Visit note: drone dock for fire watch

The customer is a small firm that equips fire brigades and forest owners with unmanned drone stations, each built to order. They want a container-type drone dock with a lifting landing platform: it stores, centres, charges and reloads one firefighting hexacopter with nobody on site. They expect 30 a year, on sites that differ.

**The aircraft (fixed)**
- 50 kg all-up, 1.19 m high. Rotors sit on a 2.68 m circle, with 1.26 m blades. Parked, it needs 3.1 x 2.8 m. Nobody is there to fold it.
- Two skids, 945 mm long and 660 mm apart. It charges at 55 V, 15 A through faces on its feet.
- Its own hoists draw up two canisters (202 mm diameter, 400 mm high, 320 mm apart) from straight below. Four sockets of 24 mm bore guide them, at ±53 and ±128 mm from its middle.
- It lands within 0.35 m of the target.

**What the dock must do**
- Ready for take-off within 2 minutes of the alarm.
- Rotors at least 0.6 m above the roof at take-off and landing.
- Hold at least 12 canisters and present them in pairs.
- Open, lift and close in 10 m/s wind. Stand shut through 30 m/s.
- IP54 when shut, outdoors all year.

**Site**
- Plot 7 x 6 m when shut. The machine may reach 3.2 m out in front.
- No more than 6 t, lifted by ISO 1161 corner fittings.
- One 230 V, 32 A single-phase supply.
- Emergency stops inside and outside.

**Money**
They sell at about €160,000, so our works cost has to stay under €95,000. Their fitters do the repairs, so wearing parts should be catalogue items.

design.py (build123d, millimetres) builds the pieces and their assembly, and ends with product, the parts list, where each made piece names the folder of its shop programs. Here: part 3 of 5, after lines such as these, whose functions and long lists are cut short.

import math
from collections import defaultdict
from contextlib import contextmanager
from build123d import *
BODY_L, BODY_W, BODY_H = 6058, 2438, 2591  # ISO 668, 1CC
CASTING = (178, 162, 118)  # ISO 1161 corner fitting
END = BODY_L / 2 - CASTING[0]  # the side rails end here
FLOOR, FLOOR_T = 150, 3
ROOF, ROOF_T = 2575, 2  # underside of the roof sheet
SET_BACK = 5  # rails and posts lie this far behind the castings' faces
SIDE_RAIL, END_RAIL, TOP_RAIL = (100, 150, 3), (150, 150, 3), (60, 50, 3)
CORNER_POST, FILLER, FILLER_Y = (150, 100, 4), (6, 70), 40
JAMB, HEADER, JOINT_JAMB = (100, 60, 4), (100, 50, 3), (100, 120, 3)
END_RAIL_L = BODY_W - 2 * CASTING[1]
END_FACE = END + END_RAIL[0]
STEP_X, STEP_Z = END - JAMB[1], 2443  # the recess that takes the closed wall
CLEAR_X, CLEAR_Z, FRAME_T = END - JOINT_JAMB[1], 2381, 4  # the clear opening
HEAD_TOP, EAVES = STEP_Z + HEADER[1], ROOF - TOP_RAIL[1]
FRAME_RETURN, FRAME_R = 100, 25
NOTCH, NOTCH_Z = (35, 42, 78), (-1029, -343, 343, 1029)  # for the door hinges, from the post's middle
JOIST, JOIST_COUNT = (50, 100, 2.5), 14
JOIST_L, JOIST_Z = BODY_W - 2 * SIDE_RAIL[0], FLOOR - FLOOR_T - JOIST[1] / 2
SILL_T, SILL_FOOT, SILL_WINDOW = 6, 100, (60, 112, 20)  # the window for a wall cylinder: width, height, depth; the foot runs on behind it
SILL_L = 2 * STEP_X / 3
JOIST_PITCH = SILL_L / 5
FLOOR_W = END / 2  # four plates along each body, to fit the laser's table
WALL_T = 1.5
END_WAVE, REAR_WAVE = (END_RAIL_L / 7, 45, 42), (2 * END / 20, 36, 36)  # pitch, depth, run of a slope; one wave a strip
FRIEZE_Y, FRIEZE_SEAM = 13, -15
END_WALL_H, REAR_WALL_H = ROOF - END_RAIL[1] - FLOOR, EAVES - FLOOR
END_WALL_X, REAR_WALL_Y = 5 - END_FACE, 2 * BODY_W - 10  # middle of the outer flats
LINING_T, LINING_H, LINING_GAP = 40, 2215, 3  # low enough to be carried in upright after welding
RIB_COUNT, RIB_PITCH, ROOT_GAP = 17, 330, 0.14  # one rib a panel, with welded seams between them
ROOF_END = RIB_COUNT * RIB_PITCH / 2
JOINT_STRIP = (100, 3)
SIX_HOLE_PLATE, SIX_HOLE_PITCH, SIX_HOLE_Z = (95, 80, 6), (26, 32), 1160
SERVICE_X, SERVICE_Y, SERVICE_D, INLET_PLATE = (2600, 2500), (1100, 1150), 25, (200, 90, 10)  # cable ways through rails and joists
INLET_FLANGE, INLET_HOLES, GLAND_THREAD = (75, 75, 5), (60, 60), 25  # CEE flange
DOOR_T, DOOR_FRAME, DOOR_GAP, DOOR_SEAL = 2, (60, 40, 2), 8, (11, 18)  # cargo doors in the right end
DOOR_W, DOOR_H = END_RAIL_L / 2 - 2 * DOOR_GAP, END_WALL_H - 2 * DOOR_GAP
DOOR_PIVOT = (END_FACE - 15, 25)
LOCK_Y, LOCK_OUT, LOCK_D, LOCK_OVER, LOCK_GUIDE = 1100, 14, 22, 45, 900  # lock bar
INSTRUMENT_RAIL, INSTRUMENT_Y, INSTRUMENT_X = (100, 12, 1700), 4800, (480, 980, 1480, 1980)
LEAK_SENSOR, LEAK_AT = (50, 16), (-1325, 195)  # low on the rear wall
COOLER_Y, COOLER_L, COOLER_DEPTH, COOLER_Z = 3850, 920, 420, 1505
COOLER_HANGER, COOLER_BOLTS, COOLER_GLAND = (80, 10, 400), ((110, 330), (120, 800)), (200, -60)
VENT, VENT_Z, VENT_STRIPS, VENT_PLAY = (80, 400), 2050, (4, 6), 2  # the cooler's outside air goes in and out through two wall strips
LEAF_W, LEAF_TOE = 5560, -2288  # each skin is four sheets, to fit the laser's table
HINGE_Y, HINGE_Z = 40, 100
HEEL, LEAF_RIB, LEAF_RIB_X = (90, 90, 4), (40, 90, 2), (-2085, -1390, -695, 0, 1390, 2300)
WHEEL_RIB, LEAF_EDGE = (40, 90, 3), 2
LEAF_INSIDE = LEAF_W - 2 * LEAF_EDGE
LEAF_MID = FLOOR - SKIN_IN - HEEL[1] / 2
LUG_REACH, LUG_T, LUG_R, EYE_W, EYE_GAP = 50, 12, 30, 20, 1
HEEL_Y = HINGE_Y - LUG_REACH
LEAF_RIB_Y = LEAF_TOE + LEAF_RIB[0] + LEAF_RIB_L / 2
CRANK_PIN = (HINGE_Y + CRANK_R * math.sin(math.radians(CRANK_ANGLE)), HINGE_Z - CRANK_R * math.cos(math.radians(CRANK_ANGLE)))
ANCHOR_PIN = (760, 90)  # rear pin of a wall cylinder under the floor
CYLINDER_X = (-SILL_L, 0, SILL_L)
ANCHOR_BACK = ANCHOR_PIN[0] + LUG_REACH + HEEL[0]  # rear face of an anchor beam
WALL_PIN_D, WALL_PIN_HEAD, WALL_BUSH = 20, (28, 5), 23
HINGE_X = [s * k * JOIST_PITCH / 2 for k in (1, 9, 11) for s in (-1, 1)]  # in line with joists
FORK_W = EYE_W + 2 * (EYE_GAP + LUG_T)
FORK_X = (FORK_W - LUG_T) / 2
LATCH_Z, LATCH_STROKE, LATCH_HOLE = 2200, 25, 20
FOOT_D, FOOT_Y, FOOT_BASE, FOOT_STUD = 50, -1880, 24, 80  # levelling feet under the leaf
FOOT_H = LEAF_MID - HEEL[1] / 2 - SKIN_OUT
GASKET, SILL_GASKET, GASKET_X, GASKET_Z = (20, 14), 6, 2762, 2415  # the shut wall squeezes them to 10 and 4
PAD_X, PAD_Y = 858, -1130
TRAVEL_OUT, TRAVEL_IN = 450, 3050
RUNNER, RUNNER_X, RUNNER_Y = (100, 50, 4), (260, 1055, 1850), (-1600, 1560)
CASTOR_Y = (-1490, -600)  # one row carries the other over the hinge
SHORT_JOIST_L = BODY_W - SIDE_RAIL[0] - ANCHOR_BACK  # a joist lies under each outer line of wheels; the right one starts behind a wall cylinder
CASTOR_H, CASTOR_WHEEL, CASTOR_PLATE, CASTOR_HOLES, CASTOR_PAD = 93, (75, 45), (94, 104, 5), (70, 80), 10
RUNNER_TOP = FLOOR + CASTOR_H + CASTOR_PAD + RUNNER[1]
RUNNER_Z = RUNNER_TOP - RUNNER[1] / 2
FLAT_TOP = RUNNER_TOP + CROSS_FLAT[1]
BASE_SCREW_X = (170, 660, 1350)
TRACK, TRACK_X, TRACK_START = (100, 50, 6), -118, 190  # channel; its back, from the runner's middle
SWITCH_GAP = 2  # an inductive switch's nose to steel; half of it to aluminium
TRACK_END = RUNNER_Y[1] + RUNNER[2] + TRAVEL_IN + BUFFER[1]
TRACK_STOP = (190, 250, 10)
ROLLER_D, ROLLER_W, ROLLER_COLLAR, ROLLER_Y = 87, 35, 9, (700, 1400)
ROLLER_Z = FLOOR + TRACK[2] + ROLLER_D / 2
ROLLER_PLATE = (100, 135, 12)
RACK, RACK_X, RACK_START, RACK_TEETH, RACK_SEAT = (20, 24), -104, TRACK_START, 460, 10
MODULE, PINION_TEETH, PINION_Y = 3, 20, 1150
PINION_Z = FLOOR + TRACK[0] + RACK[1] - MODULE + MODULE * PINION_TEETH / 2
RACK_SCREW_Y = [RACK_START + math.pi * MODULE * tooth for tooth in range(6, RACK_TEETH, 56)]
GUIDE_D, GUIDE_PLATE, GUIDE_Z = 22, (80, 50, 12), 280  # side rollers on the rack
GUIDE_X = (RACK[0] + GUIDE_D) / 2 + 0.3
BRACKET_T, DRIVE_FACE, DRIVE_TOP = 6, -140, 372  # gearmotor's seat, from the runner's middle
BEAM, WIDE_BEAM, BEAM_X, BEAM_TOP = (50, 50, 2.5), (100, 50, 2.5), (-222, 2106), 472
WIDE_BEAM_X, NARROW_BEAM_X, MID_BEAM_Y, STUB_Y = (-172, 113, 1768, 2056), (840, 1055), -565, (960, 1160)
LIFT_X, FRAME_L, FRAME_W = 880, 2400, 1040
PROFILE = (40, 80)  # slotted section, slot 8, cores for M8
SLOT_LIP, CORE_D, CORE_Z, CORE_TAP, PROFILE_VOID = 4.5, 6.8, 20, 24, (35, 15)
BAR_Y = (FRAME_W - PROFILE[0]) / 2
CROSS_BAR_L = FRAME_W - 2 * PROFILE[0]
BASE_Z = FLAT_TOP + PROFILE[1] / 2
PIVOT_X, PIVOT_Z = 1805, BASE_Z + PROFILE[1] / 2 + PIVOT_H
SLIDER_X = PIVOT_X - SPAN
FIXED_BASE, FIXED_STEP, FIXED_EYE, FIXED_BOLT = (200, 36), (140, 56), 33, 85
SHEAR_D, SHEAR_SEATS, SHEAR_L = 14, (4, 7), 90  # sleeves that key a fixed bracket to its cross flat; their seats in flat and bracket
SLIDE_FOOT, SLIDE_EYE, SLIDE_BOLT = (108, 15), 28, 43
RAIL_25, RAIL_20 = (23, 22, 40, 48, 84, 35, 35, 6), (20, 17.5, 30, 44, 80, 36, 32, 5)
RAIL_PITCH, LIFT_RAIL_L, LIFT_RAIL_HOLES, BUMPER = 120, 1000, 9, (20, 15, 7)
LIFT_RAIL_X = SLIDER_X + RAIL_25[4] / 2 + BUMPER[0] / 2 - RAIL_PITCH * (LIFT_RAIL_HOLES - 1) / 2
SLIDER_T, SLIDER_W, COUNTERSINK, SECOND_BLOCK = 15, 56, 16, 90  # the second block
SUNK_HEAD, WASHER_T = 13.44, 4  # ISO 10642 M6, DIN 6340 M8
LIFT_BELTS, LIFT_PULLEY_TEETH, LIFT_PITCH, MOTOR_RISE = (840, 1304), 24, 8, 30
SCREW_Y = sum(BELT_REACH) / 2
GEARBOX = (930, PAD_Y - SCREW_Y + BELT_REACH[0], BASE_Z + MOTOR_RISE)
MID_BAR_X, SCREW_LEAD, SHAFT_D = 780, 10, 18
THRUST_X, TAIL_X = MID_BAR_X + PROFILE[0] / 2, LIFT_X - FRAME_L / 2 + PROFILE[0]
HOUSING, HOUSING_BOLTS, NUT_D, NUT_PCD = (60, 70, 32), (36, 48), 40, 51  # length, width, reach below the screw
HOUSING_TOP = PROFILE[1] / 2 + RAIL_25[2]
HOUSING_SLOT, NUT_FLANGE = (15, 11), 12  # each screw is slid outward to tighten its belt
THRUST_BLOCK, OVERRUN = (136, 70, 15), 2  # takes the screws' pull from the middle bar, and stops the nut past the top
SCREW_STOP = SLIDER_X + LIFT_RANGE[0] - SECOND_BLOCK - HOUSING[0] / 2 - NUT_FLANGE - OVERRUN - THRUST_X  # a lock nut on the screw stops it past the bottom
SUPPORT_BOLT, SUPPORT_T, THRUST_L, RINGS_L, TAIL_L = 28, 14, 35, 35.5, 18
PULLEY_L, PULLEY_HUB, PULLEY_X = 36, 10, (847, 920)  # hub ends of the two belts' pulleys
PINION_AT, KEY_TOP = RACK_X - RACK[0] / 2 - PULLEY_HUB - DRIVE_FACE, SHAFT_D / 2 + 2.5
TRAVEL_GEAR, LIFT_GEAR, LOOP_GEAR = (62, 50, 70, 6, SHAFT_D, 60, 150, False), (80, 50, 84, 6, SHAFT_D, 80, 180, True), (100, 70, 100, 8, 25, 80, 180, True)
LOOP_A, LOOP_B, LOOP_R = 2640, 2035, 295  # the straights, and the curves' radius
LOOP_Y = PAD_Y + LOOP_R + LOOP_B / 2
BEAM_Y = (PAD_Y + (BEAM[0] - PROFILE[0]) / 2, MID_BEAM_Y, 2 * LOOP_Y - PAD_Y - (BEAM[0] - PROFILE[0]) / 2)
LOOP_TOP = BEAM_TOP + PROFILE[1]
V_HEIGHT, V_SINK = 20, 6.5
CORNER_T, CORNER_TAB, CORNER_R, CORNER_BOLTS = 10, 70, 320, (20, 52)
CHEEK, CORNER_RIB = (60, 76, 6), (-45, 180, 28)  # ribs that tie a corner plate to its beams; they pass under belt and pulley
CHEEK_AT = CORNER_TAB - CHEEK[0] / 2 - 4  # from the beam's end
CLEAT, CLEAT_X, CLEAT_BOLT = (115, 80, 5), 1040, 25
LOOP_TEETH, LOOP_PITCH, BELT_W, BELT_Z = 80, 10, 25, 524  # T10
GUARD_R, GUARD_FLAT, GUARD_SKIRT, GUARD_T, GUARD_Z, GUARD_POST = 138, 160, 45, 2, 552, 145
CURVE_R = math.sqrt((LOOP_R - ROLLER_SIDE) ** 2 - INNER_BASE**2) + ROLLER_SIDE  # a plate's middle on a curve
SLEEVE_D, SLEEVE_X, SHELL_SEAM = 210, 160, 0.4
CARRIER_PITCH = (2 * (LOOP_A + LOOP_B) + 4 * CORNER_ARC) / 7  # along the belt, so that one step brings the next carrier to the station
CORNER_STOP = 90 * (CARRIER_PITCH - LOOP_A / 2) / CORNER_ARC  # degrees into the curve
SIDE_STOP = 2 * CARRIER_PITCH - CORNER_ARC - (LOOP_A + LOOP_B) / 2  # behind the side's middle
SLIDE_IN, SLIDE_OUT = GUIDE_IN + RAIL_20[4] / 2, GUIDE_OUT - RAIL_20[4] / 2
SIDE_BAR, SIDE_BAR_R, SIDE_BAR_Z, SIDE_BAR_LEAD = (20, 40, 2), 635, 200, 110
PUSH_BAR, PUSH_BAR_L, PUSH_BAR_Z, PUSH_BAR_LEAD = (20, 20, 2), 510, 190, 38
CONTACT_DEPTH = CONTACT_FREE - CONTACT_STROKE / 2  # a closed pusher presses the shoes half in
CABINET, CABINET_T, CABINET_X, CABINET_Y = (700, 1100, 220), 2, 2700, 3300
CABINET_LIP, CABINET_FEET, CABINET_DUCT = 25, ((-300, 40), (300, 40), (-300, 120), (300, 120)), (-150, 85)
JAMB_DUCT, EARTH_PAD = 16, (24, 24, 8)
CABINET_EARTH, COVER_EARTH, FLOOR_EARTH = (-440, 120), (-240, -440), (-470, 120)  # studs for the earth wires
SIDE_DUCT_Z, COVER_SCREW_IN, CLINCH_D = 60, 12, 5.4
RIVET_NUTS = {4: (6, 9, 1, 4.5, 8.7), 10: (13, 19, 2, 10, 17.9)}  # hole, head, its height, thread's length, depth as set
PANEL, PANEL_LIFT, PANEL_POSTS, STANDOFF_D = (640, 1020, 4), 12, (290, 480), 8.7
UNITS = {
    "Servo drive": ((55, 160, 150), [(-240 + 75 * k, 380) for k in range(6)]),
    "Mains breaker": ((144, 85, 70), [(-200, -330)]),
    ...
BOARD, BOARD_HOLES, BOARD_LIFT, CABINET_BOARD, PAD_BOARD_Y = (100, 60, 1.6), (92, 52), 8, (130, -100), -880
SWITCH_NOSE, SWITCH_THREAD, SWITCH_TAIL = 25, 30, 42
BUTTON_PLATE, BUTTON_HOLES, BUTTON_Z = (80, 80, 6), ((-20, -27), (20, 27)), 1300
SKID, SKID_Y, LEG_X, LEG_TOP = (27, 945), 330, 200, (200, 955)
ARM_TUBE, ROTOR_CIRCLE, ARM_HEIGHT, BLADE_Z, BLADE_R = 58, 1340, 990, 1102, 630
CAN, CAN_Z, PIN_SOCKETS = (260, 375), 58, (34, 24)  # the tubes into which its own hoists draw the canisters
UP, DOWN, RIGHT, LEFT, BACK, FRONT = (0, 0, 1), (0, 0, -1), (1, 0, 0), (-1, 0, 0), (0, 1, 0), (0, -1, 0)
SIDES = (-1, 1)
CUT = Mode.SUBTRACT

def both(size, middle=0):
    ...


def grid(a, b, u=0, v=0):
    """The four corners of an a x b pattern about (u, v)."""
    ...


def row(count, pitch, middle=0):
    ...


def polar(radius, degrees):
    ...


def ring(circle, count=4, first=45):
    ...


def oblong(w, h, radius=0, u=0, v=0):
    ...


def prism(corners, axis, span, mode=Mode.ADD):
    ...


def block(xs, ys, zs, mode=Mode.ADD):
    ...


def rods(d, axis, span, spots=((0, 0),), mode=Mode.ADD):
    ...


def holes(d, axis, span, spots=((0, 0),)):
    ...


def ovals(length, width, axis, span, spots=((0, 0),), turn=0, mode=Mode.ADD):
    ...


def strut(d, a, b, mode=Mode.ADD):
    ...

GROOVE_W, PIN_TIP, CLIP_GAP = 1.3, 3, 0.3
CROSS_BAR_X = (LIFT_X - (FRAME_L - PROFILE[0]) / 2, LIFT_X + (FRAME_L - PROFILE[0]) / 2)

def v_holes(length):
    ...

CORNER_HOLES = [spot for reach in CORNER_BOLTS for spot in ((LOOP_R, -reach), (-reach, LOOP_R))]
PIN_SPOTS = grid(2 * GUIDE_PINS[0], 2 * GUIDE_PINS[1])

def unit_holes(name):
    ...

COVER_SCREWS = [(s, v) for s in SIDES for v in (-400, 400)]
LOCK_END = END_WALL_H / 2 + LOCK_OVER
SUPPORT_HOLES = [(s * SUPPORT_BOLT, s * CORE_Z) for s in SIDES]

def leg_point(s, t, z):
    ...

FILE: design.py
def make_drone_airframe():
    tubes = [(s * SLEEVE_X, 0) for s in SIDES]
    with BuildPart() as arm:
        rods(ARM_TUBE, "X", (120, ROTOR_CIRCLE + 40), [(0, ARM_HEIGHT)])
        rods(ARM_TUBE + 4, "X", (560, 620), [(0, ARM_HEIGHT)])  # folding joint
        holes(ARM_TUBE - 6, "X", (ROTOR_CIRCLE + 10, ROTOR_CIRCLE + 40), [(0, ARM_HEIGHT)])
        rods(12, "Z", (ARM_HEIGHT, BLADE_Z - 15), [(ROTOR_CIRCLE, 0)])  # motor shaft
    with BuildPart() as frame:
        for z in (ARM_HEIGHT - 36, ARM_HEIGHT + 26):
            prism(ring(640, 6, 30), "Z", (z, z + 9))
        with PolarLocations(0, 6, 30):
            add(arm.part)
        rods(10, "Z", (ARM_HEIGHT, 1180), [polar(410, 150)])  # antenna mast
        rods(88, "Z", (1178, 1189), [polar(410, 150)])
        rods(28, "Z", (ARM_HEIGHT, 1085), [polar(555, 210), polar(545, 150)])
        prism(oblong(270, 320, 12), "Z", (815, LEG_TOP[1] + 1))  # battery
        block((-185, -130), (-150, -60), (865, 935))
        for s in SIDES:
            for t in SIDES:
                strut(26, leg_point(s, t, 150), leg_point(s, t, LEG_TOP[1] + 5))
                for d, low, high in ((40, 900, LEG_TOP[1] + 2), (42, 742, 800), (40, 582, 626)):
                    strut(d, leg_point(s, t, low), leg_point(s, t, high))
                block(both(22, s * 150), both(30, t * 215), (770, 830))
            y = leg_point(1, s, 604)[1]
            rods(18, "X", both(2 * LEG_X), [(y, 604)])
            rods(36, "X", (s * 125, s * LEG_X), [(leg_point(1, t, 604)[1], 604) for t in SIDES])
        prism(oblong(2 * LEG_X, 2 * leg_point(1, 1, 755)[1], 10), "Z", (735, 772))  # rack
        for t in SIDES:
            prism([(-128, 655), (-60, 655), (-45, 635), (45, 635), (60, 655), (128, 655), (118, 392), (45, 392), (30, 376), (-30, 376), (-45, 392), (-118, 392)], "Y", (t * 158, t * 162))
            for x in (-45, 45):
                for z in row(5, 27, 520):  # chevron vents
                    prism([(x - 24, z + 14), (x, z - 4), (x + 24, z + 14), (x + 24, z + 22), (x, z + 4), (x - 24, z + 22)], "Y", (t * 157, t * 163), CUT)
            rods(9, "Z", (640, 740), [(x, t * 160) for x in row(5, 48)])
            rods(9, "Z", (CAN_Z, 400), [(x, t * 160) for x in row(3, 96)])
            for z in (CAN_Z + 12, 268):
                block(both(2 * SLEEVE_X), (t * CAN[0] / 2, t * 158), both(24, z))
        for z in (CAN_Z + 12, 268):  # bands round the canisters
            rods(CAN[0] + 12, "Z", both(24, z), tubes)
            for s in SIDES:
                block((s * (SLEEVE_X + CAN[0] / 2), s * (SIDE_BAR_STOP - 1)), both(30), both(24, z))
        for outside, bore, top, spots in ((CAN[0], SLEEVE_D, CAN_Z + CAN[1], tubes), (*PIN_SOCKETS, 280, PIN_SPOTS)):
            rods(outside, "Z", (CAN_Z, top), spots)
            holes(bore, "Z", (CAN_Z, top), spots)
    return frame.part


SIDE_BAR_STOP = SLIDE_IN - SIDE_BAR_LEAD - SIDE_BAR[0] / 2


def make_drone_foot():
    top = Vector(leg_point(0, 1, 150)) - Vector(0, SKID_Y, 0)
    with BuildPart() as foot:  # on the +y skid, with the face that the charging contact meets
        prism([(-18, 0), (18, 0), (22, 22), (16, 42), (-16, 42), (-22, 22)], "X", both(150))
        strut(34, (0, 0, 22), top)
        prism([(-52, 38), (52, 38), (52, 92), (22, 118), (-22, 118), (-52, 92)], "Y", (-20, SLIDE_IN - PUSH_BAR_LEAD - PUSH_BAR[0] / 2 - CONTACT_DEPTH - SKID_Y))
        holes(SKID[0], "X", both(150), [(0, 22)])
    return foot.part


def make_drone_skid():
    with BuildPart() as skid:
        rods(SKID[0], "X", both(SKID[1]))
        holes(SKID[0] - 4, "X", both(SKID[1]))
    return skid.part


def drone_rotor(hand):
    with BuildPart() as blade:
        for r, chord, twist in ((50, 30, 4), (130, 80, 22), (210, 112, 19), (340, 100, 13), (500, 66, 9), (BLADE_R, 18, 6)):
            with BuildSketch(Plane.YZ.offset(r)):
                Ellipse(chord / 2, max(chord / 16, 2.5), rotation=hand * twist)
        loft()
    with BuildPart() as rotor:
        ovals(140, 44, "Z", (-9, 9))
        rods(70, "Z", (-15, 12))
        with PolarLocations(0, 2):
            add(blade.part)
    return rotor.part


# ======== Where each copy goes, in the order of assembly
WHERE, BODIES, GROUPS, SEAMS, ORDER = defaultdict(list), defaultdict(list, shell=[]), defaultdict(int), [], [[]]
MODULES, FLIP, WAY_OUT = (0, BODY_W), (180, 0, 0), [0, -5200, 0]


def put(origin, x=RIGHT, z=UP):
    return Plane(origin=origin, x_dir=x, z_dir=z).location


def facing(origin, z):
    return put(origin, BACK if abs(z[0]) > 0.5 else RIGHT, z)


def on(place, spots, z, turn=(0, 0, 0)):
    """Places at (u, v) spots of a piece, at the height z of its own frame."""
    return [place * Location((u, v, z), turn) for u, v in spots]


def on_each(places, spots, z, turn=(0, 0, 0)):
    return [spot for place in places for spot in on(place, spots, z, turn)]


def heading(place, way):
    return [round(c, 6) for c in (place * Pos(way)).position - place.position]


def fit(name, body, places, way=None, travel=60, singly=False, own=UP, **joins):
    """Adds copies to a body and a step to the order. They come from this way, or from the way own in their own frames.
    joins names, for each kind of join, the pieces or copies to which they are joined where they touch."""
    names = [f"{name}-{len(WHERE[name]) + k + 1}" for k in range(len(places))]
    WHERE[name] += places
    BODIES[body] += names
    steps = defaultdict(list)
    for copy, place in zip(names, places):
        steps[tuple(way or heading(place, own)), singly and copy].append(copy)
    ORDER[-1] += [{"put": copies, "from": list(key[0]), "travel": travel} for key, copies in steps.items()]
    SEAMS.extend((names, others, how) for how, others in joins.items())
    return names


@contextmanager
def aside(title, way, travel):
    """What is fitted inside is built on the bench, and then brought in as one."""
    ORDER.append([])
    yield
    steps = ORDER.pop()
    GROUPS[title] += 1
    name = f"{title} {GROUPS[title]}"
    ORDER[-1] += [{"group": name, "steps": steps}, {"put": [f"@{name}"], "from": list(way), "travel": travel}]


@contextmanager
def unit(way, travel):
    """The parts of one bought unit, which go in together."""
    ORDER.append([])
    yield
    copies = [copy for step in ORDER.pop() for copy in step["put"]]
    ORDER[-1].append({"put": copies, "from": list(way), "travel": travel})


def by_path(*moves, **words):
    """The last step takes these moves, from its place outward."""
    ORDER[-1][-1] = {"put": ORDER[-1][-1]["put"], "path": list(moves), **words}


def screws(d, length, body, places, deep=0):
    """Screws from M5 up, set screws and plain nuts go in with medium thread lock, which is not listed among the joins"""
    return fit(f"Cap screw M{d}x{length}", body, places, travel=length + deep + 5)


def rail_screws(d, length, body, rail, spots, z, blocks, shift):
    """The blocks are pushed along the rail to uncover the screws."""
    screws(d, length, body, on(rail, [(x, 0) for x in spots if x < 0], z), 10)
    screws(d, length, body, on(rail, [(x, 0) for x in spots if x >= 0], z), 10)
    if shift:
        ORDER[-1][-1 if shift < 0 else -2]["aside"] = {copy: [shift * c for c in heading(rail, RIGHT)] for copy in blocks}


def slot_nuts(body, mouths, travel):
    """Nuts under these points of slots; each slides in along its x."""
    deepest_first = sorted(mouths, key=lambda place: place.position.dot(Vector(heading(place, RIGHT))))
    fit("Slot nut", body, [place * Pos(0, 0, -SLOT_LIP) for place in deepest_first], travel=travel, singly=True, own=RIGHT)


def nearest(name, place):
    k = min(range(len(WHERE[name])), key=lambda k: (WHERE[name][k].position - place.position).length)
    return f"{name}-{k + 1}"


def switches(body, places, seat, own):
    """Inductive switches in tapped holes, locked by a nut on the face that lies at seat in their own frames."""
    fit("Proximity switch", body, places, travel=75, own=own)
    fit("Switch nut", body, on_each(places, [(0, 0)], seat, FLIP), travel=35)


def pin_through(name, body, place, d, grip, seat=None):
    """A headed pin with its circlip; it is pressed into the piece named seat that lies under its head."""
    pin = fit(name, body, [place], travel=grip + 20, press=[nearest(seat, place)] if seat else [])
    fit(f"Circlip {d}", body, [place * Pos(0, 0, -grip - CLIP_GAP - GROOVE_W + 0.05)], travel=20, own=DOWN, snap=pin if seat else [])


def clinch_studs(places, sheet, t):
    fit("Clinch stud", "shell", on_each(places, [(0, 0)], -t), travel=20, own=DOWN, press=[sheet])


def lug_on_stud(name):
    for piece, z in (("Washer M6", 0), ("Earth lug", 1.6), ("Lock nut M6", 2.6)):
        fit(piece, "shell", [EARTH[name] * Pos(0, 0, z)], travel=20)


def lug_on_pad(body, name):
    for piece, z in (("Earth lug", 0), ("Washer M6", 1), ("Cap screw M6x10", 2.6)):
        fit(piece, body, [EARTH[name] * Pos(0, 0, z)], travel=15)


def buffers(places, wall):
    fit("Buffer", "shell", places, travel=25)
    fit("Lock nut M8", "shell", on_each(places, [(0, 0)], -wall, FLIP), travel=20)


def inward(y0):
    """The two long faces of a body, each with the way into it."""
    return (y0, 1), (y0 + BODY_W, -1)


FACES = [face for y0 in MODULES for face in inward(y0)]
CABINET_AT = put((CABINET_X, CABINET_Y, FLOOR + CABINET[1] / 2), BACK, RIGHT)
PANEL_AT, COVER_AT = CABINET_AT * Pos(0, 0, PANEL_LIFT + PANEL[2]), CABINET_AT * put((0, 0, CABINET[2] + 2 * CABINET_T), LEFT, DOWN)
FOOT_STUDS = [Pos(CABINET_X + x, CABINET_Y + y, FLOOR) for y, x in CABINET_FEET]
EARTH = {"cabinet": CABINET_AT * put((CABINET[0] / 2 - CABINET_T, *CABINET_EARTH), BACK, LEFT),  # seats of the earth wires
         "cover": COVER_AT * put((*COVER_EARTH, CABINET_T), BACK),
         "floor": put((CABINET_X + FLOOR_EARTH[1], CABINET_Y + FLOOR_EARTH[0], FLOOR), BACK),
         "sill": put((700, SIDE_RAIL[0] - SILL_T - EARTH_PAD[2], 60), LEFT, FRONT),
         "leaf": put((450, HEEL_Y + EARTH_PAD[2], LEAF_MID), RIGHT, BACK),
         "carriage": put((WIDE_BEAM_X[-1], BEAM_Y[2] - 160, BEAM_TOP - BEAM[1] - EARTH_PAD[2]), BACK, DOWN)}
CASTINGS, JAMBS = ["Corner casting", "Mirrored corner casting"], ["Left jamb", "Right jamb"]


def place_castings(dz, way):
    for name, hand in zip(CASTINGS, (1, -1)):
        for y, dy in FACES:
            fit(name, "shell", [put((-hand * dy * dz * BODY_L / 2, y, 0 if dz > 0 else BODY_H), (dy * dz, 0, 0), (0, 0, dz))], way, 200,
                weld=[*CASTINGS, "End rail", "Side rail", "Top rail", "Corner post", "Corner filler", "Door post", *JAMBS])

def place_floor():
    fit("Side rail", "shell", [Pos(0, BODY_W + s * SIDE_RAIL[0] / 2, FLOOR / 2) for s in SIDES], UP, 200, True)
    fit("Floor joist", "shell", [put((x, y0 + BODY_W / 2, JOIST_Z), BACK) for y0 in MODULES for x in row(JOIST_COUNT, JOIST_PITCH)],
        UP, 200, weld=["Side rail", "Sill"])
    fit("Side rail", "shell", [Pos(0, 2 * BODY_W - SIDE_RAIL[0] / 2, FLOOR / 2)], BACK, 200)
    fit("Inlet plate", "shell", [facing((sum(SERVICE_X) / 2, 2 * BODY_W, FLOOR / 2), BACK)], weld=["Side rail"])
    fit("Sill", "shell", [Pos(x, SIDE_RAIL[0], 0) for x in row(len(CYLINDER_X), SILL_L + ROOT_GAP)], FRONT, 200, True, weld=["Sill"])
    fit("Anchor beam", "shell", [Pos(x, ANCHOR_BACK - HEEL[0] / 2, ANCHOR_PIN[1] + LEAF_MID - HINGE_Z) for x in CYLINDER_X], UP, 200, weld=["Floor joist"])
    fit("Floor joist", "shell", [put((RUNNER_X[0], BODY_W / 2, JOIST_Z), BACK)], UP, 200, weld=["Side rail", "Sill"])
    fit("Short joist", "shell", [put((RUNNER_X[2], ANCHOR_BACK + SHORT_JOIST_L / 2, JOIST_Z), BACK)], UP, 200, weld=["Side rail", "Anchor beam"])
    fit("Fork lug", "shell", [put((x + s * FORK_X, *ANCHOR_PIN), LEFT) for x in CYLINDER_X for s in SIDES], UP, 200, weld=["Anchor beam"])
    fit("Sill lug", "shell", [Pos(x, HINGE_Y, HINGE_Z) for x in HINGE_X], FRONT, 150, weld=["Sill"])
    place_castings(1, UP)
    fit("End rail", "shell", [put((s * (END + END_RAIL[0] / 2), y0 + BODY_W / 2, FLOOR / 2), BACK) for y0 in MODULES for s in SIDES], UP, 200)
    plates = [Pos(x, y0 + BODY_W / 2, FLOOR - FLOOR_T / 2) for y0 in MODULES for x in row(4, FLOOR_W)]
    fit("Floor plate", "shell", plates[:-1], UP, 50, True, weld=["Floor joist", "Short joist", "Floor plate", "Sill"])
    with aside("floor plate", UP, 50):
        fit("Cabinet floor plate", "shell", plates[-1:], weld=["Floor joist", "Floor plate"])
        clinch_studs([*FOOT_STUDS, EARTH["floor"]], "Cabinet floor plate", FLOOR_T)
    fit("Earth pad", "shell", [EARTH["sill"]], travel=20, weld=["Sill"])


def place_frame():
    middle, jamb_z = BODY_H / 2, FLOOR + (REAR_WALL_H - SIDE_RAIL[1]) / 2
    fit("Corner post", "shell", [put((8 + CORNER_POST[1] / 2 - BODY_L / 2, y + dy * (CASTING[1] - CORNER_POST[0] / 2), middle), UP, LEFT) for y, dy in FACES], UP, 200)
    fit("Corner filler", "shell", [put((-END - FILLER[1] / 2, y + dy * (FILLER_Y + FILLER[0] / 2), middle), UP, LEFT) for y, dy in FACES], UP, 200, weld=["Corner post"])
    fit("Door post", "shell", [put((END, y + dy * SET_BACK, middle), RIGHT, (0, 0, dy)) for y, dy in FACES], UP, 200)
    for s, name in zip(SIDES, JAMBS):
        fit(name, "shell", [put((s * (END - JAMB[1] / 2), JAMB[0] / 2, HEAD_TOP / 2), UP, (-s, 0, 0))], FRONT, 200, weld=["Corner filler", "Door post", "Sill"])
    fit("Joint jamb", "shell", [put((s * (END - JOINT_JAMB[1] / 2), BODY_W + t * JOINT_JAMB[0] / 2, jamb_z), UP, LEFT) for s in SIDES for t in SIDES],
        UP, 200, True, weld=["Side rail", "Corner filler", "Door post", "Joint jamb"])
    fit("Side rail", "shell", [Pos(0, BODY_W + s * SIDE_RAIL[0] / 2, EAVES - SIDE_RAIL[1] / 2) for s in SIDES], UP, 200, True)
    fit("Header", "shell", [Pos(0, HEADER[0] / 2, STEP_Z + HEADER[1] / 2)], UP, 200, weld=JAMBS)
    fit("Frame side", "shell", [put((s * CLEAR_X, JAMB[0] + FRAME_T / 2, FLOOR), (s, 0, 0), (0, -s, 0)) for s in SIDES], BACK, 50, weld=[*JAMBS, "Header"])
    fit("Frame head", "shell", [put((x, JAMB[0] + FRAME_T / 2, (HEAD_TOP + CLEAR_Z) / 2), RIGHT, FRONT) for x in row(2, CLEAR_X - FRAME_RETURN)],
        BACK, 50, True, weld=["Header", "Frame side", "Frame head"])
    for name in ("Left frieze", "Right frieze"):
        fit(name, "shell", [Pos(0, FRIEZE_Y, HEAD_TOP)], UP, 100, weld=["Header", "Top rail"])
    for y0 in MODULES:
        for k in range(7):
            strip = put((END_WALL_X, y0 + CASTING[1] + k * END_WAVE[0], FLOOR + END_WALL_H / 2), BACK, DOWN)
            fit("Vented wall panel" if y0 and k in VENT_STRIPS else "End wall panel", "shell", [strip], LEFT, 100, weld=["End rail", "Corner post", "End wall panel"])
    fit("Rear wall panel", "shell", [put((x, REAR_WALL_Y, FLOOR + REAR_WALL_H / 2), LEFT) for x in row(20, REAR_WAVE[0])],
        BACK, 100, True, weld=["Side rail", "Top rail", "Rear wall panel"])
    place_castings(-1, UP)
    fit("End rail", "shell", [put((s * (END + END_RAIL[0] / 2), y0 + BODY_W / 2, ROOF - END_RAIL[1] / 2), BACK) for y0 in MODULES for s in SIDES], UP, 200)
    fit("Top rail", "shell", [Pos(0, y + dy * (SET_BACK + TOP_RAIL[0] / 2), EAVES + TOP_RAIL[1] / 2) for y, dy in FACES], UP, 100, weld=["Side rail"])
    w, h, t = SIX_HOLE_PLATE
    front, joint = JAMB[0] + t / 2, BODY_W + JOINT_JAMB[0] - 10
    plates = [put((s * (CLEAR_X - w / 2), front, SIX_HOLE_Z), RIGHT, FRONT) for s in SIDES] + [put((w / 2 - CLEAR_X, joint, SIX_HOLE_Z), RIGHT, FRONT)]
    fit("Six-hole plate", "shell", plates, FRONT, 30, weld=["Frame side", "Joint jamb"])
    fit("Six-hole plate", "shell", [put((64 - CLEAR_X, y, FLOOR + w / 2), UP, FRONT) for y in (front, joint)], UP, weld=["Floor plate", "Side rail"])


BUTTONS = [put((CLEAR_X, BODY_W - JOINT_JAMB[0] / 2, BUTTON_Z), FRONT, LEFT), put((8 * REAR_WAVE[0], REAR_WALL_Y + WALL_T / 2, BUTTON_Z), LEFT, BACK)]
LINING_X, LINING_Y = END_WALL_X + END_WAVE[1] + WALL_T / 2 + LINING_T, REAR_WALL_Y - REAR_WAVE[1] - WALL_T / 2 - LINING_T
RAIL_TOP = ROOF + ROOF_T + INSTRUMENT_RAIL[1]


def place_roof():
    top = FLOOR + END_WALL_H
    fit("Button plate", "shell", BUTTONS, travel=30, weld=["Joint jamb", "Rear wall panel"])
    fit("Cooler hanger", "shell", [Pos(LINING_X + COOLER_HANGER[2] / 2, COOLER_Y + y, top - COOLER_HANGER[1] / 2) for y in COOLER_BOLTS[1]], DOWN, 50, weld=["End rail"])
    fit("Roof panel", "shell", [Pos(x, y0 + BODY_W / 2, ROOF) for y0 in MODULES for x in row(RIB_COUNT, RIB_PITCH)], UP, 50, True, weld=["Top rail", "Roof panel"])
    fit("Roof end", "shell", [put((s * ROOF_END, y0 + BODY_W / 2, ROOF), (s, 0, 0)) for y0 in MODULES for s in SIDES], UP, 50, weld=["Top rail", "End rail", "Roof panel"])
    fit("Joint strip", "shell", [Pos(0, BODY_W, ROOF + ROOF_T + JOINT_STRIP[1] / 2)], UP, 50, weld=["Roof panel", "Roof end"])
    fit("Instrument rail", "shell", [Pos(sum(INSTRUMENT_X) / 4, INSTRUMENT_Y, RAIL_TOP - INSTRUMENT_RAIL[1] / 2)], UP, 50, weld=["Roof panel"])


def place_tracks():
    for x in RUNNER_X:
        fit("Rack track" if x == RUNNER_X[1] else "Track", "shell", [put((x + TRACK_X, TRACK_START, FLOOR + TRACK[0] / 2), BACK, RIGHT)], UP, 120,
            weld=["Floor plate", "Cabinet floor plate", "Side rail"])
    fit("Track stop", "shell", [put((x, TRACK_END + TRACK_STOP[2], FLOOR), RIGHT, FRONT) for x in RUNNER_X], UP, 300, weld=["Track", "Rack track", "Floor plate", "Cabinet floor plate"])


def place_linings():
    for x in row(5, 4 * REAR_WAVE[0]):
        fit("Rear lining", "shell", [Pos(x, LINING_Y + LINING_T / 2, FLOOR + LINING_H / 2)], glue=["Rear wall panel"])
        by_path([0, -60, 0], [-1500 - x, 0, 0], WAY_OUT)
    for name, y in zip(("End lining", "Cooler lining"), row(2, END_RAIL_L / 2, 1.5 * BODY_W)):
        fit(name, "shell", [put((LINING_X - LINING_T / 2, y, FLOOR + LINING_H / 2), BACK)], glue=["End wall panel", "Vented wall panel"])
        by_path([500, 0, 0], WAY_OUT)
    cooler = Pos(LINING_X, COOLER_Y, FLOOR + END_WALL_H - COOLER_HANGER[1])
    fit("Air conditioner", "shell", [cooler])  # its ducts are sealed into the wall with mastic, which is not drawn
    by_path([100, 0, 0], [400, 0, -100], WAY_OUT)
    screws(8, 25, "shell", on(cooler, [(x, y) for x in COOLER_BOLTS[0] for y in COOLER_BOLTS[1]], COOLER_HANGER[1]))
    by_path([0, 0, 30], [500, 0, 0], [0, 0, -200], WAY_OUT)


def place_rack():
    buffers([facing((x, TRACK_END, RUNNER_Z), FRONT) for x in RUNNER_X], TRACK_STOP[2])
    x = -RUNNER[0] / 2 - ROLLER_PLATE[2] - ROLLER_COLLAR - ROLLER_W - SWITCH_GAP - SWITCH_NOSE
    switches("shell", [facing((RUNNER_X[1] + x, ROLLER_Y[1] + TRAVEL_IN, ROLLER_Z), RIGHT)], TRACK_X - x, DOWN)
    rack = Pos(RUNNER_X[1] + RACK_X, RACK_START, FLOOR + TRACK[0])
    fit("Rack", "shell", [rack], UP, 40)
    screws(6, 16, "shell", on(rack, [(0, y - RACK_START) for y in RACK_SCREW_Y], RACK_SEAT), RACK[1])


def place_fittings():
    for k, (y, way) in enumerate(((BODY_W, FRONT), (BODY_W, BACK), (2 * BODY_W, FRONT)), 1):
        fit("Rail conduit", "shell", [facing((x, y, FLOOR / 2), way) for x in SERVICE_X], travel=110, glue=[f"Side rail-{k}"])
    fit("Joist conduit", "shell", [facing((x - JOIST[0] / 2, y, JOIST_Z), RIGHT) for x in row(JOIST_COUNT, JOIST_PITCH) for y in SERVICE_Y], LEFT, glue=["Floor joist"])
    fit("Joist conduit", "shell", [facing((x - JOIST[0] / 2, y, JOIST_Z), RIGHT) for x in RUNNER_X[::2] for y in SERVICE_Y], glue=["Floor joist", "Short joist"])
    for x, parts in zip(INSTRUMENT_X, (["Anemometer"], ["Rain sensor"], ["Weather mast", "Weather shield", "Weather cap"], ["Beacon base", "Beacon ring", "Beacon dome"])):
        with unit(UP, 30):
            for name in parts:
                fit(name, "shell", [Pos(x, INSTRUMENT_Y, RAIL_TOP)])
    for place in BUTTONS:
        with unit(heading(place, UP), 30):
            for name in ("Stop button box", "Stop button"):
                fit(name, "shell", on(place, [(0, 0)], BUTTON_PLATE[2]))
        screws(4, 8, "shell", on(place, BUTTON_HOLES, BUTTON_PLATE[2] + 3), 90)
    for x, name in zip(SERVICE_X, ("Mains inlet", "Cable gland")):
        fit(name, "shell", [facing((x, 2 * BODY_W + INLET_PLATE[2], FLOOR / 2), BACK)], travel=30)
    screws(5, 14, "shell", on(WHERE["Mains inlet"][0], grid(*INLET_HOLES), INLET_FLANGE[2]))
    lug_on_stud("floor")
    lug_on_pad("shell", "sill")
    fit("Jamb conduit", "shell", [facing((s * (END - JAMB[1] / 2), JAMB[0] - 10, FLOOR / 2), BACK) for s in SIDES], travel=20, glue=JAMBS)
    for s in SIDES:
        place, side = facing((s * STEP_X, JAMB[0] / 2, LATCH_Z), (-s, 0, 0)), "left" if s < 0 else "right"
        with unit((-s, 0, 0), 70):
            fit("Wall latch", "shell", [place])
            fit("Wall latch bolt", f"{side} bolt", [place])
    fit("Leak sensor", "shell", [facing((LEAK_AT[0], LINING_Y, LEAK_AT[1]), FRONT)], travel=30, glue=["Rear lining"])
    fit("Side gasket", "shell", [put((s * GASKET_X, JAMB[0], (FLOOR + GASKET_Z) / 2), UP, FRONT) for s in SIDES], FRONT, 30, glue=["Frame side"])
    fit("Head gasket", "shell", [put((0, JAMB[0], GASKET_Z - GASKET[0] / 2), RIGHT, FRONT)], FRONT, 30, glue=["Frame head", "Frame side"])
    fit("Sill gasket", "shell", [put((0, SIDE_RAIL[0] - SILL_T, FLOOR - GASKET[0] / 2), RIGHT, FRONT)], FRONT, 30, glue=["Sill"])


def node_board(body, place):
    fit("Board standoff", body, on(place, grid(*BOARD_HOLES), 0), travel=12)
    fit("Node board", body, on(place, [(0, 0)], BOARD_LIFT), travel=20)
    screws(3, 6, body, on(place, grid(*BOARD_HOLES), BOARD_LIFT + BOARD[2]))


def place_cabinet():
    w, h, deep = CABINET
    posts = grid(2 * PANEL_POSTS[0], 2 * PANEL_POSTS[1])
    cover_screws = [CABINET_AT * facing((s * w / 2, v, deep - COVER_SCREW_IN), (s, 0, 0)) for s, v in COVER_SCREWS]
    with aside("cabinet", UP, 0):
        fit("Cabinet", "shell", [CABINET_AT], press=["Panel standoff", "Clinch nut"])
        clinch_studs([EARTH["cabinet"]], "Cabinet", CABINET_T)
        fit("Clinch nut", "shell", on_each(cover_screws, [(0, 0)], -CABINET_T, FLIP), travel=10)
        fit("Side grommet", "shell", [CABINET_AT * facing((-w / 2, SIDE_DUCT_Z - h / 2, CABINET_DUCT[1]), LEFT)], travel=10)
        fit("Top grommet", "shell", [CABINET_AT * facing((CABINET_DUCT[0], h / 2, CABINET_DUCT[1]), BACK)], travel=10)
        fit("Panel standoff", "shell", on(CABINET_AT, posts, 0), LEFT, 20)
        fit("Cabinet panel", "shell", on(CABINET_AT, [(0, 0)], PANEL_LIFT), travel=deep)
        screws(6, 10, "shell", on(PANEL_AT, posts, 0))
        for name, (size, spots) in UNITS.items():
            fit(name, "shell", on(PANEL_AT, spots, 0), travel=deep)
            screws(4, 6, "shell", on(PANEL_AT, unit_holes(name), 2))
        node_board("shell", PANEL_AT * Pos(CABINET_BOARD))
        lug_on_stud("cabinet")
    by_path([0, 0, 20], [-500, 0, 0])  # lowered over its studs
    fit("Washer M6", "shell", on_each(FOOT_STUDS, [(0, 0)], CABINET_T), travel=20)
    fit("Lock nut M6", "shell", on_each(FOOT_STUDS, [(0, 0)], CABINET_T + 1.6), travel=20)
    fit("Floor grommet", "shell", [CABINET_AT * facing((CABINET_DUCT[0], CABINET_T - h / 2, CABINET_DUCT[1]), BACK)], travel=12)
    with aside("cover", UP, 0):
        fit("Cabinet cover", "shell", [COVER_AT])
        clinch_studs([EARTH["cover"]], "Cabinet cover", CABINET_T)
        lug_on_stud("cover")
    by_path([CABINET_LIP - 2, 0, 0], [0, w + 20, 0], [-700, 0, 300], WAY_OUT)  # behind the shut doors; in service it comes off through them
    screws(4, 8, "shell", on_each(cover_screws, [(0, 0)], CABINET_T))


def place_doors():
    middle = FLOOR + END_WALL_H / 2
    for k, (y, dy) in enumerate(FACES, 1):
        body, skin = f"door {k}", put((END_FACE, y + dy * (CASTING[1] + DOOR_GAP + DOOR_W / 2), middle), (0, -dy, 0), LEFT)
        with aside("door", RIGHT, 100):
            door, behind = fit("Cargo door", body, [skin]), DOOR_T + DOOR_FRAME[1] / 2
            for name, turns, apart in (("Door stile", (90, 270), DOOR_W), ("Door rail", (0, 180), DOOR_H)):
                fit(name, body, [skin * Rot(0, 0, turn) * Pos(0, (apart - DOOR_FRAME[0]) / 2, behind) for turn in turns], weld=[*door, "Door stile"])
            fit("Door brace", body, [skin * Pos(0, 0, behind)], weld=door)
        for z in NOTCH_Z:
            place = put((DOOR_PIVOT[0], y + dy * DOOR_PIVOT[1], BODY_H / 2 + z), RIGHT, (0, 0, dy))
            with unit(RIGHT, 80):
                fit("Door hinge lugs", "shell", [place], weld=["Door post"])
                fit("Door hinge blade", body, [place], weld=door)
        bar = put((END_FACE + LOCK_OUT, y + dy * LOCK_Y, middle), RIGHT, (0, 0, dy))
        with unit(RIGHT, 80):
            fit("Lock bar", f"lock {k}", [bar])
            fit("Lock guide", body, [bar * Pos(0, 0, s * LOCK_GUIDE) for s in SIDES], weld=door)
            fit("Lock catch", body, [bar], weld=door)
            fit("Lock keeper", "shell", [bar * Pos(0, 0, s * LOCK_END) for s in SIDES], weld=["End rail"])
    for k, skin in enumerate(WHERE["Cargo door"], 1):
        fit("Door seal", f"door {k}", [skin], travel=45, glue=["Door stile", "Door rail"])


def place_cylinders():
    """They hang between the joists on two pins each. With the body jacked at its corner castings, they come out tail first, over the sill's foot and down"""
    along = Vector(0, CRANK_PIN[0] - ANCHOR_PIN[0], CRANK_PIN[1] - ANCHOR_PIN[1]).normalized()
    for k, x in enumerate(CYLINDER_X):
        place = put((x, *ANCHOR_PIN), along, along.cross(Vector(RIGHT)))
        with unit(DOWN, 200):
            fit("Wall cylinder", f"barrel {k + 1}", [place])
            fit("Wall cylinder rod", f"rod {k + 1}", [place])
        by_path([0, 170, -22], [0, 0, -200], turn={"at": [x, 300, 52], "axis": list(LEFT), "angle": 12})
        pin_through("Wall pin", "shell", facing((x - FORK_W / 2, *ANCHOR_PIN), LEFT), WALL_PIN_D, FORK_W, "Fork lug")


def place_wall():
    fit("Wall bush", "shell", [facing((x - EYE_W / 2, HINGE_Y, HINGE_Z), RIGHT) for x in HINGE_X], travel=30, press=["Sill lug"])
    frame = ["Leaf heel", "Leaf toe", "Leaf rib", "Wheel rib", "Leaf stile", "Leaf edge"]
    under, skins = LEAF_MID - HEEL[1] / 2, row(4, LEAF_W / 4)
    with aside("leaf", FRONT, 200):
        fit("Leaf heel", "wall", [Pos(0, HEEL_Y - HEEL[0] / 2, LEAF_MID)])
        for name, xs in (("Leaf rib", LEAF_RIB_X), ("Wheel rib", RUNNER_X), ("Leaf stile", row(2, LEAF_INSIDE - LEAF_RIB[0]))):
            fit(name, "wall", [put((x, LEAF_RIB_Y, LEAF_MID), BACK) for x in xs], UP, 120, weld=frame[:2])
        fit("Leaf toe", "wall", [Pos(0, LEAF_TOE + LEAF_RIB[0] / 2, LEAF_MID)], FRONT)
        for s in SIDES:
            fit("Leaf edge", "wall", [put((s * (LEAF_W - LEAF_EDGE) / 2, 0, LEAF_MID), BACK, RIGHT)], (s, 0, 0), weld=["Leaf heel", "Leaf toe", "Leaf stile"])
        fit("Fork lug", "wall", [Pos(x + s * FORK_X, HINGE_Y, HINGE_Z) for x in HINGE_X for s in SIDES], BACK, weld=frame[:1])
        pads = fit("Crank pad", "wall", [facing((x, HEEL_Y, LEAF_MID), BACK) for x in CYLINDER_X], BACK, weld=frame[:1])
        fit("Crank", "wall", [Pos(x + s * FORK_X, *CRANK_PIN) for x in CYLINDER_X for s in SIDES], BACK, weld=pads)
        fit("Wheel knuckle", "wall", [Pos(x, HINGE_Y, HINGE_Z) for x in RUNNER_X[:2]], BACK, weld=frame[:1])  # the third wheel runs on a crank
        fit("Earth pad", "wall", [EARTH["leaf"]], travel=20, weld=frame[:1])
        fit("Inner skin", "wall", [Pos(x, 0, FLOOR) for x in skins], UP, singly=True, weld=frame)
        for name, x in zip(("Outer skin", "Outer skin", "Middle outer skin", "End outer skin"), skins):
            fit(name, "wall", [Pos(x, 0, under)], DOWN, weld=frame)
        lug_on_pad("wall", "leaf")
        feet = [put((x, FOOT_Y, FOOT_H), RIGHT, DOWN) for x in RUNNER_X]
        fit("Rivet nut M10", "wall", feet, travel=25)
        for foot in feet:
            with aside("foot", DOWN, FOOT_STUD):
                fit("Leaf foot", "wall", [foot])
                fit("Nut M10", "wall", on(foot, [(0, 0)], RIVET_NUTS[10][2]), UP, FOOT_STUD)
    for x in HINGE_X:
        s = -1 if x > 0 else 1
        pin_through("Wall pin", "wall", facing((x + s * FORK_W / 2, HINGE_Y, HINGE_Z), (s, 0, 0)), WALL_PIN_D, FORK_W, "Fork lug")
    for x in CYLINDER_X:
        pin_through("Wall pin", "wall", facing((x + FORK_W / 2, *CRANK_PIN), RIGHT), WALL_PIN_D, FORK_W, "Crank")


def keyed(name, body, place, z, seat, length, travel, way=None):
    """A pinion or pulley on its keyed shaft, with the set screw on the key."""
    fit(name, body, [place], way, travel)
    fit(f"Set screw M6x{length}", body, [place * put((seat + length, 0, z), BACK, RIGHT)], travel=length + 10)


def place_runners():
    posts, cross_z = (RUNNER_TOP + BEAM_TOP - BEAM[1]) / 2, BEAM_TOP - BEAM[1] / 2
    fit("Runner", "carriage", [put((x, sum(RUNNER_Y) / 2, RUNNER_Z), BACK) for x in RUNNER_X[:1]])
    for s, name in zip(SIDES, ("Near cross flat", "Far cross flat")):
        flat = fit(name, "carriage", [Pos(0, PAD_Y + s * BAR_Y, FLAT_TOP)], UP, weld=["Runner"])
        x, y = MID_BAR_X - (PROFILE[0] + THRUST_BLOCK[0]) / 2, PAD_Y + s * ((CROSS_BAR_L - THRUST_BLOCK[2]) / 2 - 2)
        fit("Thrust block", "carriage", [put((x, y, FLAT_TOP + THRUST_BLOCK[1] / 2), RIGHT, FRONT)], UP, weld=flat)
    fit("Runner", "carriage", [put((x, sum(RUNNER_Y) / 2, RUNNER_Z), BACK) for x in RUNNER_X[1:]], DOWN)
    fit("Runner cap", "carriage", [facing((x, RUNNER_Y[1], RUNNER_Z), BACK) for x in RUNNER_X], weld=["Runner"])
    plates = [put((x - RUNNER[0] / 2, y, ROLLER_Z), FRONT, LEFT) for x in RUNNER_X for y in ROLLER_Y]
    fit("Roller plate", "carriage", plates, weld=["Runner"])
    guides = [Pos(RUNNER_X[1] + RACK_X, y, GUIDE_Z) for y in ROLLER_Y]
    fit("Guide plate", "carriage", guides, LEFT, weld=["Roller plate"])
    seat = Pos(RUNNER_X[1] + DRIVE_FACE, PINION_Y, PINION_Z)
    fit("Drive bracket", "carriage", [seat], weld=["Runner"])
    fit("Lift bracket", "carriage", [Pos(GEARBOX)], weld=["Runner"])
    fit("Frame post", "carriage", [put((x, y, posts), UP, LEFT) for x in RUNNER_X for y in BEAM_Y], UP, 130, weld=["Runner", "Cross beam"])
    fit("Cross beam", "carriage", [Pos(sum(BEAM_X) / 2, y, cross_z) for y in BEAM_Y])
    fit("Wide beam", "carriage", [put((x, sum(BEAM_Y[1:]) / 2, cross_z), BACK) for x in WIDE_BEAM_X], weld=["Cross beam"])
    fit("Narrow beam", "carriage", [put((x, sum(BEAM_Y[1:]) / 2, cross_z), BACK) for x in NARROW_BEAM_X], weld=["Cross beam"])
    fit("Stub beam", "carriage", [Pos(sum(NARROW_BEAM_X) / 2, y, cross_z) for y in STUB_Y], weld=["Narrow beam"])
    fit("Loop cleat", "carriage", CLEATS, travel=20, weld=["Cross beam"])
    castors = [Pos(x, y, FLOOR + CASTOR_H) for x in RUNNER_X for y in CASTOR_Y]
    fit("Castor pad", "carriage", castors, DOWN, 20, weld=["Runner"])
    fit("Earth pad", "carriage", [EARTH["carriage"]], travel=20, weld=["Wide beam"])
    lug_on_pad("carriage", "carriage")
    fit("Side roller", "carriage", on_each(guides, [(s * GUIDE_X, 0) for s in SIDES], 0, FLIP), travel=20)
    fit("Track roller", "carriage", on_each(plates, [(0, 0)], ROLLER_PLATE[2]), travel=40)
    fit("Nut M20", "carriage", on_each(plates, [(0, 0)], 0, FLIP), travel=20)
    for castor in castors:
        with unit(DOWN, 30):
            fit("Castor fork", "carriage", [castor])
            fit("Castor wheel", "carriage", [castor * facing((0, 0, CASTOR_WHEEL[0] / 2 - CASTOR_H), RIGHT)])
        screws(8, 14, "carriage", on(castor, grid(*CASTOR_HOLES), -CASTOR_PLATE[2], FLIP))
    pitch = math.pi * MODULE
    turn = (pitch / 2 - (PINION_Y - RACK_START) % pitch) / (MODULE * PINION_TEETH / 2)  # a tooth stands in the nearest gap
    face, shaft = seat * facing((0, 0, 0), RIGHT), seat * put((0, 0, 0), (0, -math.sin(turn), math.cos(turn)), RIGHT)
    with unit(LEFT, 60):
        fit("Travel gearmotor", "carriage", [face])
        fit("Travel gear shaft", "pinion", [shaft])
    screws(6, 16, "carriage", on(face, ring(TRAVEL_GEAR[2]), BRACKET_T))
    keyed("Pinion", "pinion", shaft * Pos(0, 0, PINION_AT), PULLEY_HUB / 2, KEY_TOP, 8, 35)


CLEATS = [put((PAD_X + s * CLEAT_X, y + t * BEAM[0] / 2, BEAM_TOP), (-t, 0, 0), (0, t, 0)) for t, y in zip(SIDES, BEAM_Y[::2]) for s in SIDES]
NEAR_FAR = ((-1, "near"), (1, "far"))


def cross_bar(name, body, x, z, way, travel, seats=False):
    """A cross bar with the screws whose heads the long bars' slots take; seats: it carries the ball screws' bearings."""
    with aside("cross bar", way, travel):
        fit(name, body, [put((x, PAD_Y, z), BACK)])
        fit("Button screw M8x20", body, [facing((x, PAD_Y + s * (CROSS_BAR_L / 2 + SLOT_LIP), z + t * CORE_Z), (0, s, 0)) for s in SIDES for t in SIDES], travel=25)
        if seats:
            slot_nuts(body, [put((x + PROFILE[0] / 2, PAD_Y + s * SCREW_Y + u, z + v), BACK, RIGHT) for s in SIDES for u, v in SUPPORT_HOLES], CROSS_BAR_L)


def long_bars(body, z, up, nuts, slider, blocks):
    """Each with its rail toward up, and with nuts in the opposite slot."""
    holes_x = row(LIFT_RAIL_HOLES, RAIL_PITCH)
    for s, side in NEAR_FAR:
        y, moving = PAD_Y + s * BAR_Y, f"{side} {slider}"
        rail = put((LIFT_RAIL_X, y, z + up * PROFILE[1] / 2), RIGHT, (0, 0, up))
        with aside("long bar", LEFT, FRAME_L + 50):
            fit("Long bar", body, [Pos(LIFT_X, y, z)])
            slot_nuts(body, [put((x, y, z - up * PROFILE[1] / 2), RIGHT, (0, 0, -up)) for x in nuts], FRAME_L)
            fit("Lift nut strip", body, [rail * Pos(0, 0, -SLOT_LIP)], LEFT, LIFT_RAIL_L + 100)
        with unit((0, 0, up), 60):
            fit("Lift rail", body, [rail])
            carriages = fit("Lift rail block", moving, on(rail, [(SLIDER_X - LIFT_RAIL_X - x, 0) for x in blocks], 0))
        rail_screws(6, 25, body, rail, holes_x[1:-1], RAIL_25[1] - 8, carriages[1:], -50 if up > 0 else 0)
        fit("Rail bumper", body, on(rail, [(x, 0) for x in (holes_x[0], holes_x[-1])], RAIL_25[1]), travel=20)
        screws(6, 40, body, on(rail, [(x, 0) for x in (holes_x[0], holes_x[-1])], RAIL_25[1] + BUMPER[2]), 10)
        face = slider_face(s, z, up)
        fit("Lower slider" if up > 0 else "Upper slider", moving, on(face, [(0, 0)], -SLIDER_T / 2, FLIP if up > 0 and s > 0 else (0, 0, 0)), (0, 0, up), 20)
        fit("Countersunk screw M6x20", moving, on(face, [spot for x in blocks for spot in grid(*RAIL_25[5:7], -x)], (SUNK_HEAD - COUNTERSINK) / 2), travel=25)


def slider_face(s, z, up):
    return put((SLIDER_X, PAD_Y + s * BAR_Y, z + up * (PROFILE[1] / 2 + RAIL_25[2] + SLIDER_T)), RIGHT, (0, 0, up))


def bracket_seat(s, z, up):
    return put((PIVOT_X, PAD_Y + s * BAR_Y, z + up * PROFILE[1] / 2), RIGHT, (0, 0, up))


def brackets(s, z, up, frame, slider, way):
    fit("Slide bracket", slider, [slider_face(s, z, up) * Rot(90, 0, 0)], way)
    fit("Fixed bracket", frame, [bracket_seat(s, z, up) * Rot(90, 0, 0)], way)


def bracket_screws(s, z, up, frame, slider):
    screws(8, 30, slider, on(slider_face(s, z, up), [(t * SLIDE_BOLT, 0) for t in SIDES], SLIDE_FOOT[1]), 20)
    screws(8, 130, frame, on(bracket_seat(s, z, up), [(t * FIXED_BOLT, 0) for t in SIDES], FIXED_BASE[1]))

def place_lift_drive():
    cross_bar("Middle bar", "carriage", MID_BAR_X, BASE_Z, FRONT, FRAME_W, True)
    cross_bar("End bar", "carriage", CROSS_BAR_X[1], BASE_Z, RIGHT, 100)
    long_bars("carriage", BASE_Z, 1, BASE_SCREW_X, "slider", (0, SECOND_BLOCK))
    screws(8, 25, "carriage", on(Pos(), [(x, PAD_Y + s * BAR_Y) for s in SIDES for x in BASE_SCREW_X], RUNNER_TOP, FLIP))
    fit("Shear sleeve", "carriage", on(Pos(), grid(2 * FIXED_BOLT, 2 * BAR_Y, PIVOT_X, PAD_Y), FLAT_TOP - SHEAR_SEATS[0] + 0.5), travel=SHEAR_L)
    for s, side in NEAR_FAR:
        y = PAD_Y + s * SCREW_Y
        housing, screw, thrust = put((SLIDER_X - SECOND_BLOCK, y, BASE_Z), FRONT, LEFT), put((THRUST_X, y, BASE_Z), UP, RIGHT), facing((THRUST_X, y, BASE_Z), RIGHT)
        fit("Nut housing", f"{side} slider", [housing], (0, -s, 0), 100)
        washers = on(Pos(SLIDER_X - SECOND_BLOCK, y, BASE_Z), grid(*HOUSING_BOLTS), HOUSING_TOP + SLIDER_T)
        fit("Large washer M8", f"{side} slider", washers, travel=10)
        screws(8, 30, f"{side} slider", on_each(washers, [(0, 0)], WASHER_T))
        with unit(LEFT, 450):
            fit("Ball screw", f"{side} screw", [screw])
            fit("Ball nut", f"{side} slider", on(housing, [(0, 0)], HOUSING[0] / 2))
        screws(6, 20, f"{side} slider", on(housing, ring(NUT_PCD), HOUSING[0] / 2 + NUT_FLANGE))
        with unit(RIGHT, 130):
            fit("Thrust bearing", "carriage", [thrust])
            fit("Thrust rings", f"{side} screw", [thrust])
        screws(8, 25, "carriage", on(thrust, SUPPORT_HOLES, SUPPORT_T), 100)
        fit("Bearing nut", f"{side} screw", on(screw, [(0, 0)], RINGS_L) + on(screw, [(0, 0)], SCREW_STOP, FLIP), travel=100)
        fit("Screw key", f"{side} screw", [screw], UP, 20)
    tails = [facing((TAIL_X, PAD_Y + s * SCREW_Y, BASE_Z), RIGHT) for s in SIDES]
    with aside("tail", LEFT, 100):
        cross_bar("End bar", "carriage", CROSS_BAR_X[0], BASE_Z, LEFT, 100, True)
        fit("Tail bearing", "carriage", tails)
        screws(8, 25, "carriage", on_each(tails, SUPPORT_HOLES, SUPPORT_T))
    face = put(GEARBOX, UP, LEFT)
    with unit(RIGHT, 100):
        fit("Lift gearmotor", "carriage", [face])
        fit("Lift gear shaft", "lift shaft", [face])
    screws(6, 16, "carriage", on(face, ring(LIFT_GEAR[2]), BRACKET_T))
    for (s, side), x, name, travel in list(zip(NEAR_FAR, PULLEY_X, ("Short lift belt", "Long lift belt"), (44, 80)))[::-1]:
        y = PAD_Y + s * SCREW_Y
        keyed("Lift pulley", f"{side} screw", put((x, y, BASE_Z), UP, (-s, 0, 0)), PULLEY_HUB / 2, KEY_TOP, 8, 80, RIGHT)
        keyed("Lift pulley", "lift shaft", put((x, *GEARBOX[1:]), UP, (-s, 0, 0)), PULLEY_HUB / 2, KEY_TOP, 8, travel, LEFT)
        wound(name, put((x - s * (PULLEY_HUB + PULLEY_L) / 2, y, BASE_Z), Vector(0, GEARBOX[1] - y, MOTOR_RISE).normalized(), RIGHT))


def wound(name, place):
    """An endless belt is laid slack over its pulleys and then tightened; it is listed as wound in place"""
    ORDER[-1][-1] = {"put": fit(name, "carriage", [place]), "in_place": "wound"}


CORNERS = [Location((PAD_X + s * LOOP_A / 2, LOOP_Y + t * LOOP_B / 2, BEAM_TOP), (0, 0, 90 * k - 90)) for k, (s, t) in enumerate(((1, -1), (1, 1), (-1, 1), (-1, -1)))]
STRAIGHTS = [Location((PAD_X, LOOP_Y, 0), (0, 0, 90 * k)) * Pos(0, -LOOP_R - (LOOP_A if k % 2 else LOOP_B) / 2, 0) for k in range(4)]
LOOP_PULLEYS = ["front right pulley", "drive pulley", "rear left pulley", "front left pulley"]
# Each carrier: its body, its place on the path, and the straight on which it stands
CARRIERS = [("station carrier", STRAIGHTS[0], 0),
            (LOOP_PULLEYS[0], CORNERS[0] * Rot(0, 0, 90 + CORNER_STOP) * Pos(0, -CURVE_R, -BEAM_TOP), None),
            ("right carrier", STRAIGHTS[1] * Pos(SIDE_STOP, 0, 0), 1),
            ("rear right carrier", STRAIGHTS[2] * Pos(-CARRIER_PITCH / 2, 0, 0), 2),
            ("rear left carrier", STRAIGHTS[2] * Pos(CARRIER_PITCH / 2, 0, 0), 2),
            ("left carrier", STRAIGHTS[3] * Pos(-SIDE_STOP, 0, 0), 3),
            (LOOP_PULLEYS[3], CORNERS[3] * Rot(0, 0, 180 - CORNER_STOP) * Pos(0, -CURVE_R, -BEAM_TOP), None)]


def cheek_bolts(length):
    return grid(length - 2 * CHEEK_AT, 2 * CORE_Z, 0, BEAM_TOP + PROFILE[1] / 2)


def place_loop():
    for k in (0, 2, 1, 3):
        size, length, straight = ("Short", LOOP_B, STRAIGHTS[k]) if k % 2 else ("Long", LOOP_A, STRAIGHTS[k])
        spots = [(x, 0) for x in v_holes(length)]
        with aside("straight", UP, 150):
            fit(f"{size} loop beam", "carriage", [straight * Pos(0, 0, LOOP_TOP - PROFILE[1] / 2)])
            fit(f"{size} loop strip", "carriage", [straight * Pos(0, 0, LOOP_TOP - SLOT_LIP)], travel=length + 20, own=RIGHT)
            fit(f"{size} V rail", "carriage", [straight * Pos(0, 0, LOOP_TOP)], travel=30)
            screws(6, 25, "carriage", on(straight, spots, LOOP_TOP + V_HEIGHT - V_SINK))
            slot_nuts("carriage", [straight * put((s * (length / 2 - x), 0, BEAM_TOP), (s, 0, 0), DOWN) for s in SIDES for x in CORNER_BOLTS[::-1]], 100)
            slot_nuts("carriage", [straight * put((x, PROFILE[0] / 2, z), (x, 0, 0), BACK) for x, z in cheek_bolts(length)], 100)
            if size == "Long":
                slot_nuts("carriage", [straight * put((s * (CLEAT_X + t * CLEAT_BOLT), -PROFILE[0] / 2, BEAM_TOP + CORE_Z), (s, 0, 0), FRONT) for s in SIDES for t in SIDES], 400)
        if k == 2:
            screws(8, 16, "carriage", on_each(CLEATS, [(s * CLEAT_BOLT, CORE_Z) for s in SIDES], CLEAT[2]))
            place_corners()
    screws(8, 20, "carriage", on_each(CORNERS, CORNER_HOLES, -CORNER_T, FLIP))
    for straight, length in zip(STRAIGHTS, (LOOP_A, LOOP_B) * 2):
        screws(8, 16, "carriage", [straight * facing((x, PROFILE[0] / 2 + CHEEK[2], z), BACK) for x, z in cheek_bolts(length)])
    wound("Loop belt", Pos(PAD_X, LOOP_Y, BELT_Z))
    fit("Pulley guard", "carriage", on_each(CORNERS, [(0, 0)], GUARD_Z - BEAM_TOP))
    screws(6, 10, "carriage", [corner * Pos(0, -GUARD_POST * (k == 1), GUARD_Z + GUARD_T - BEAM_TOP) for k, corner in enumerate(CORNERS)])
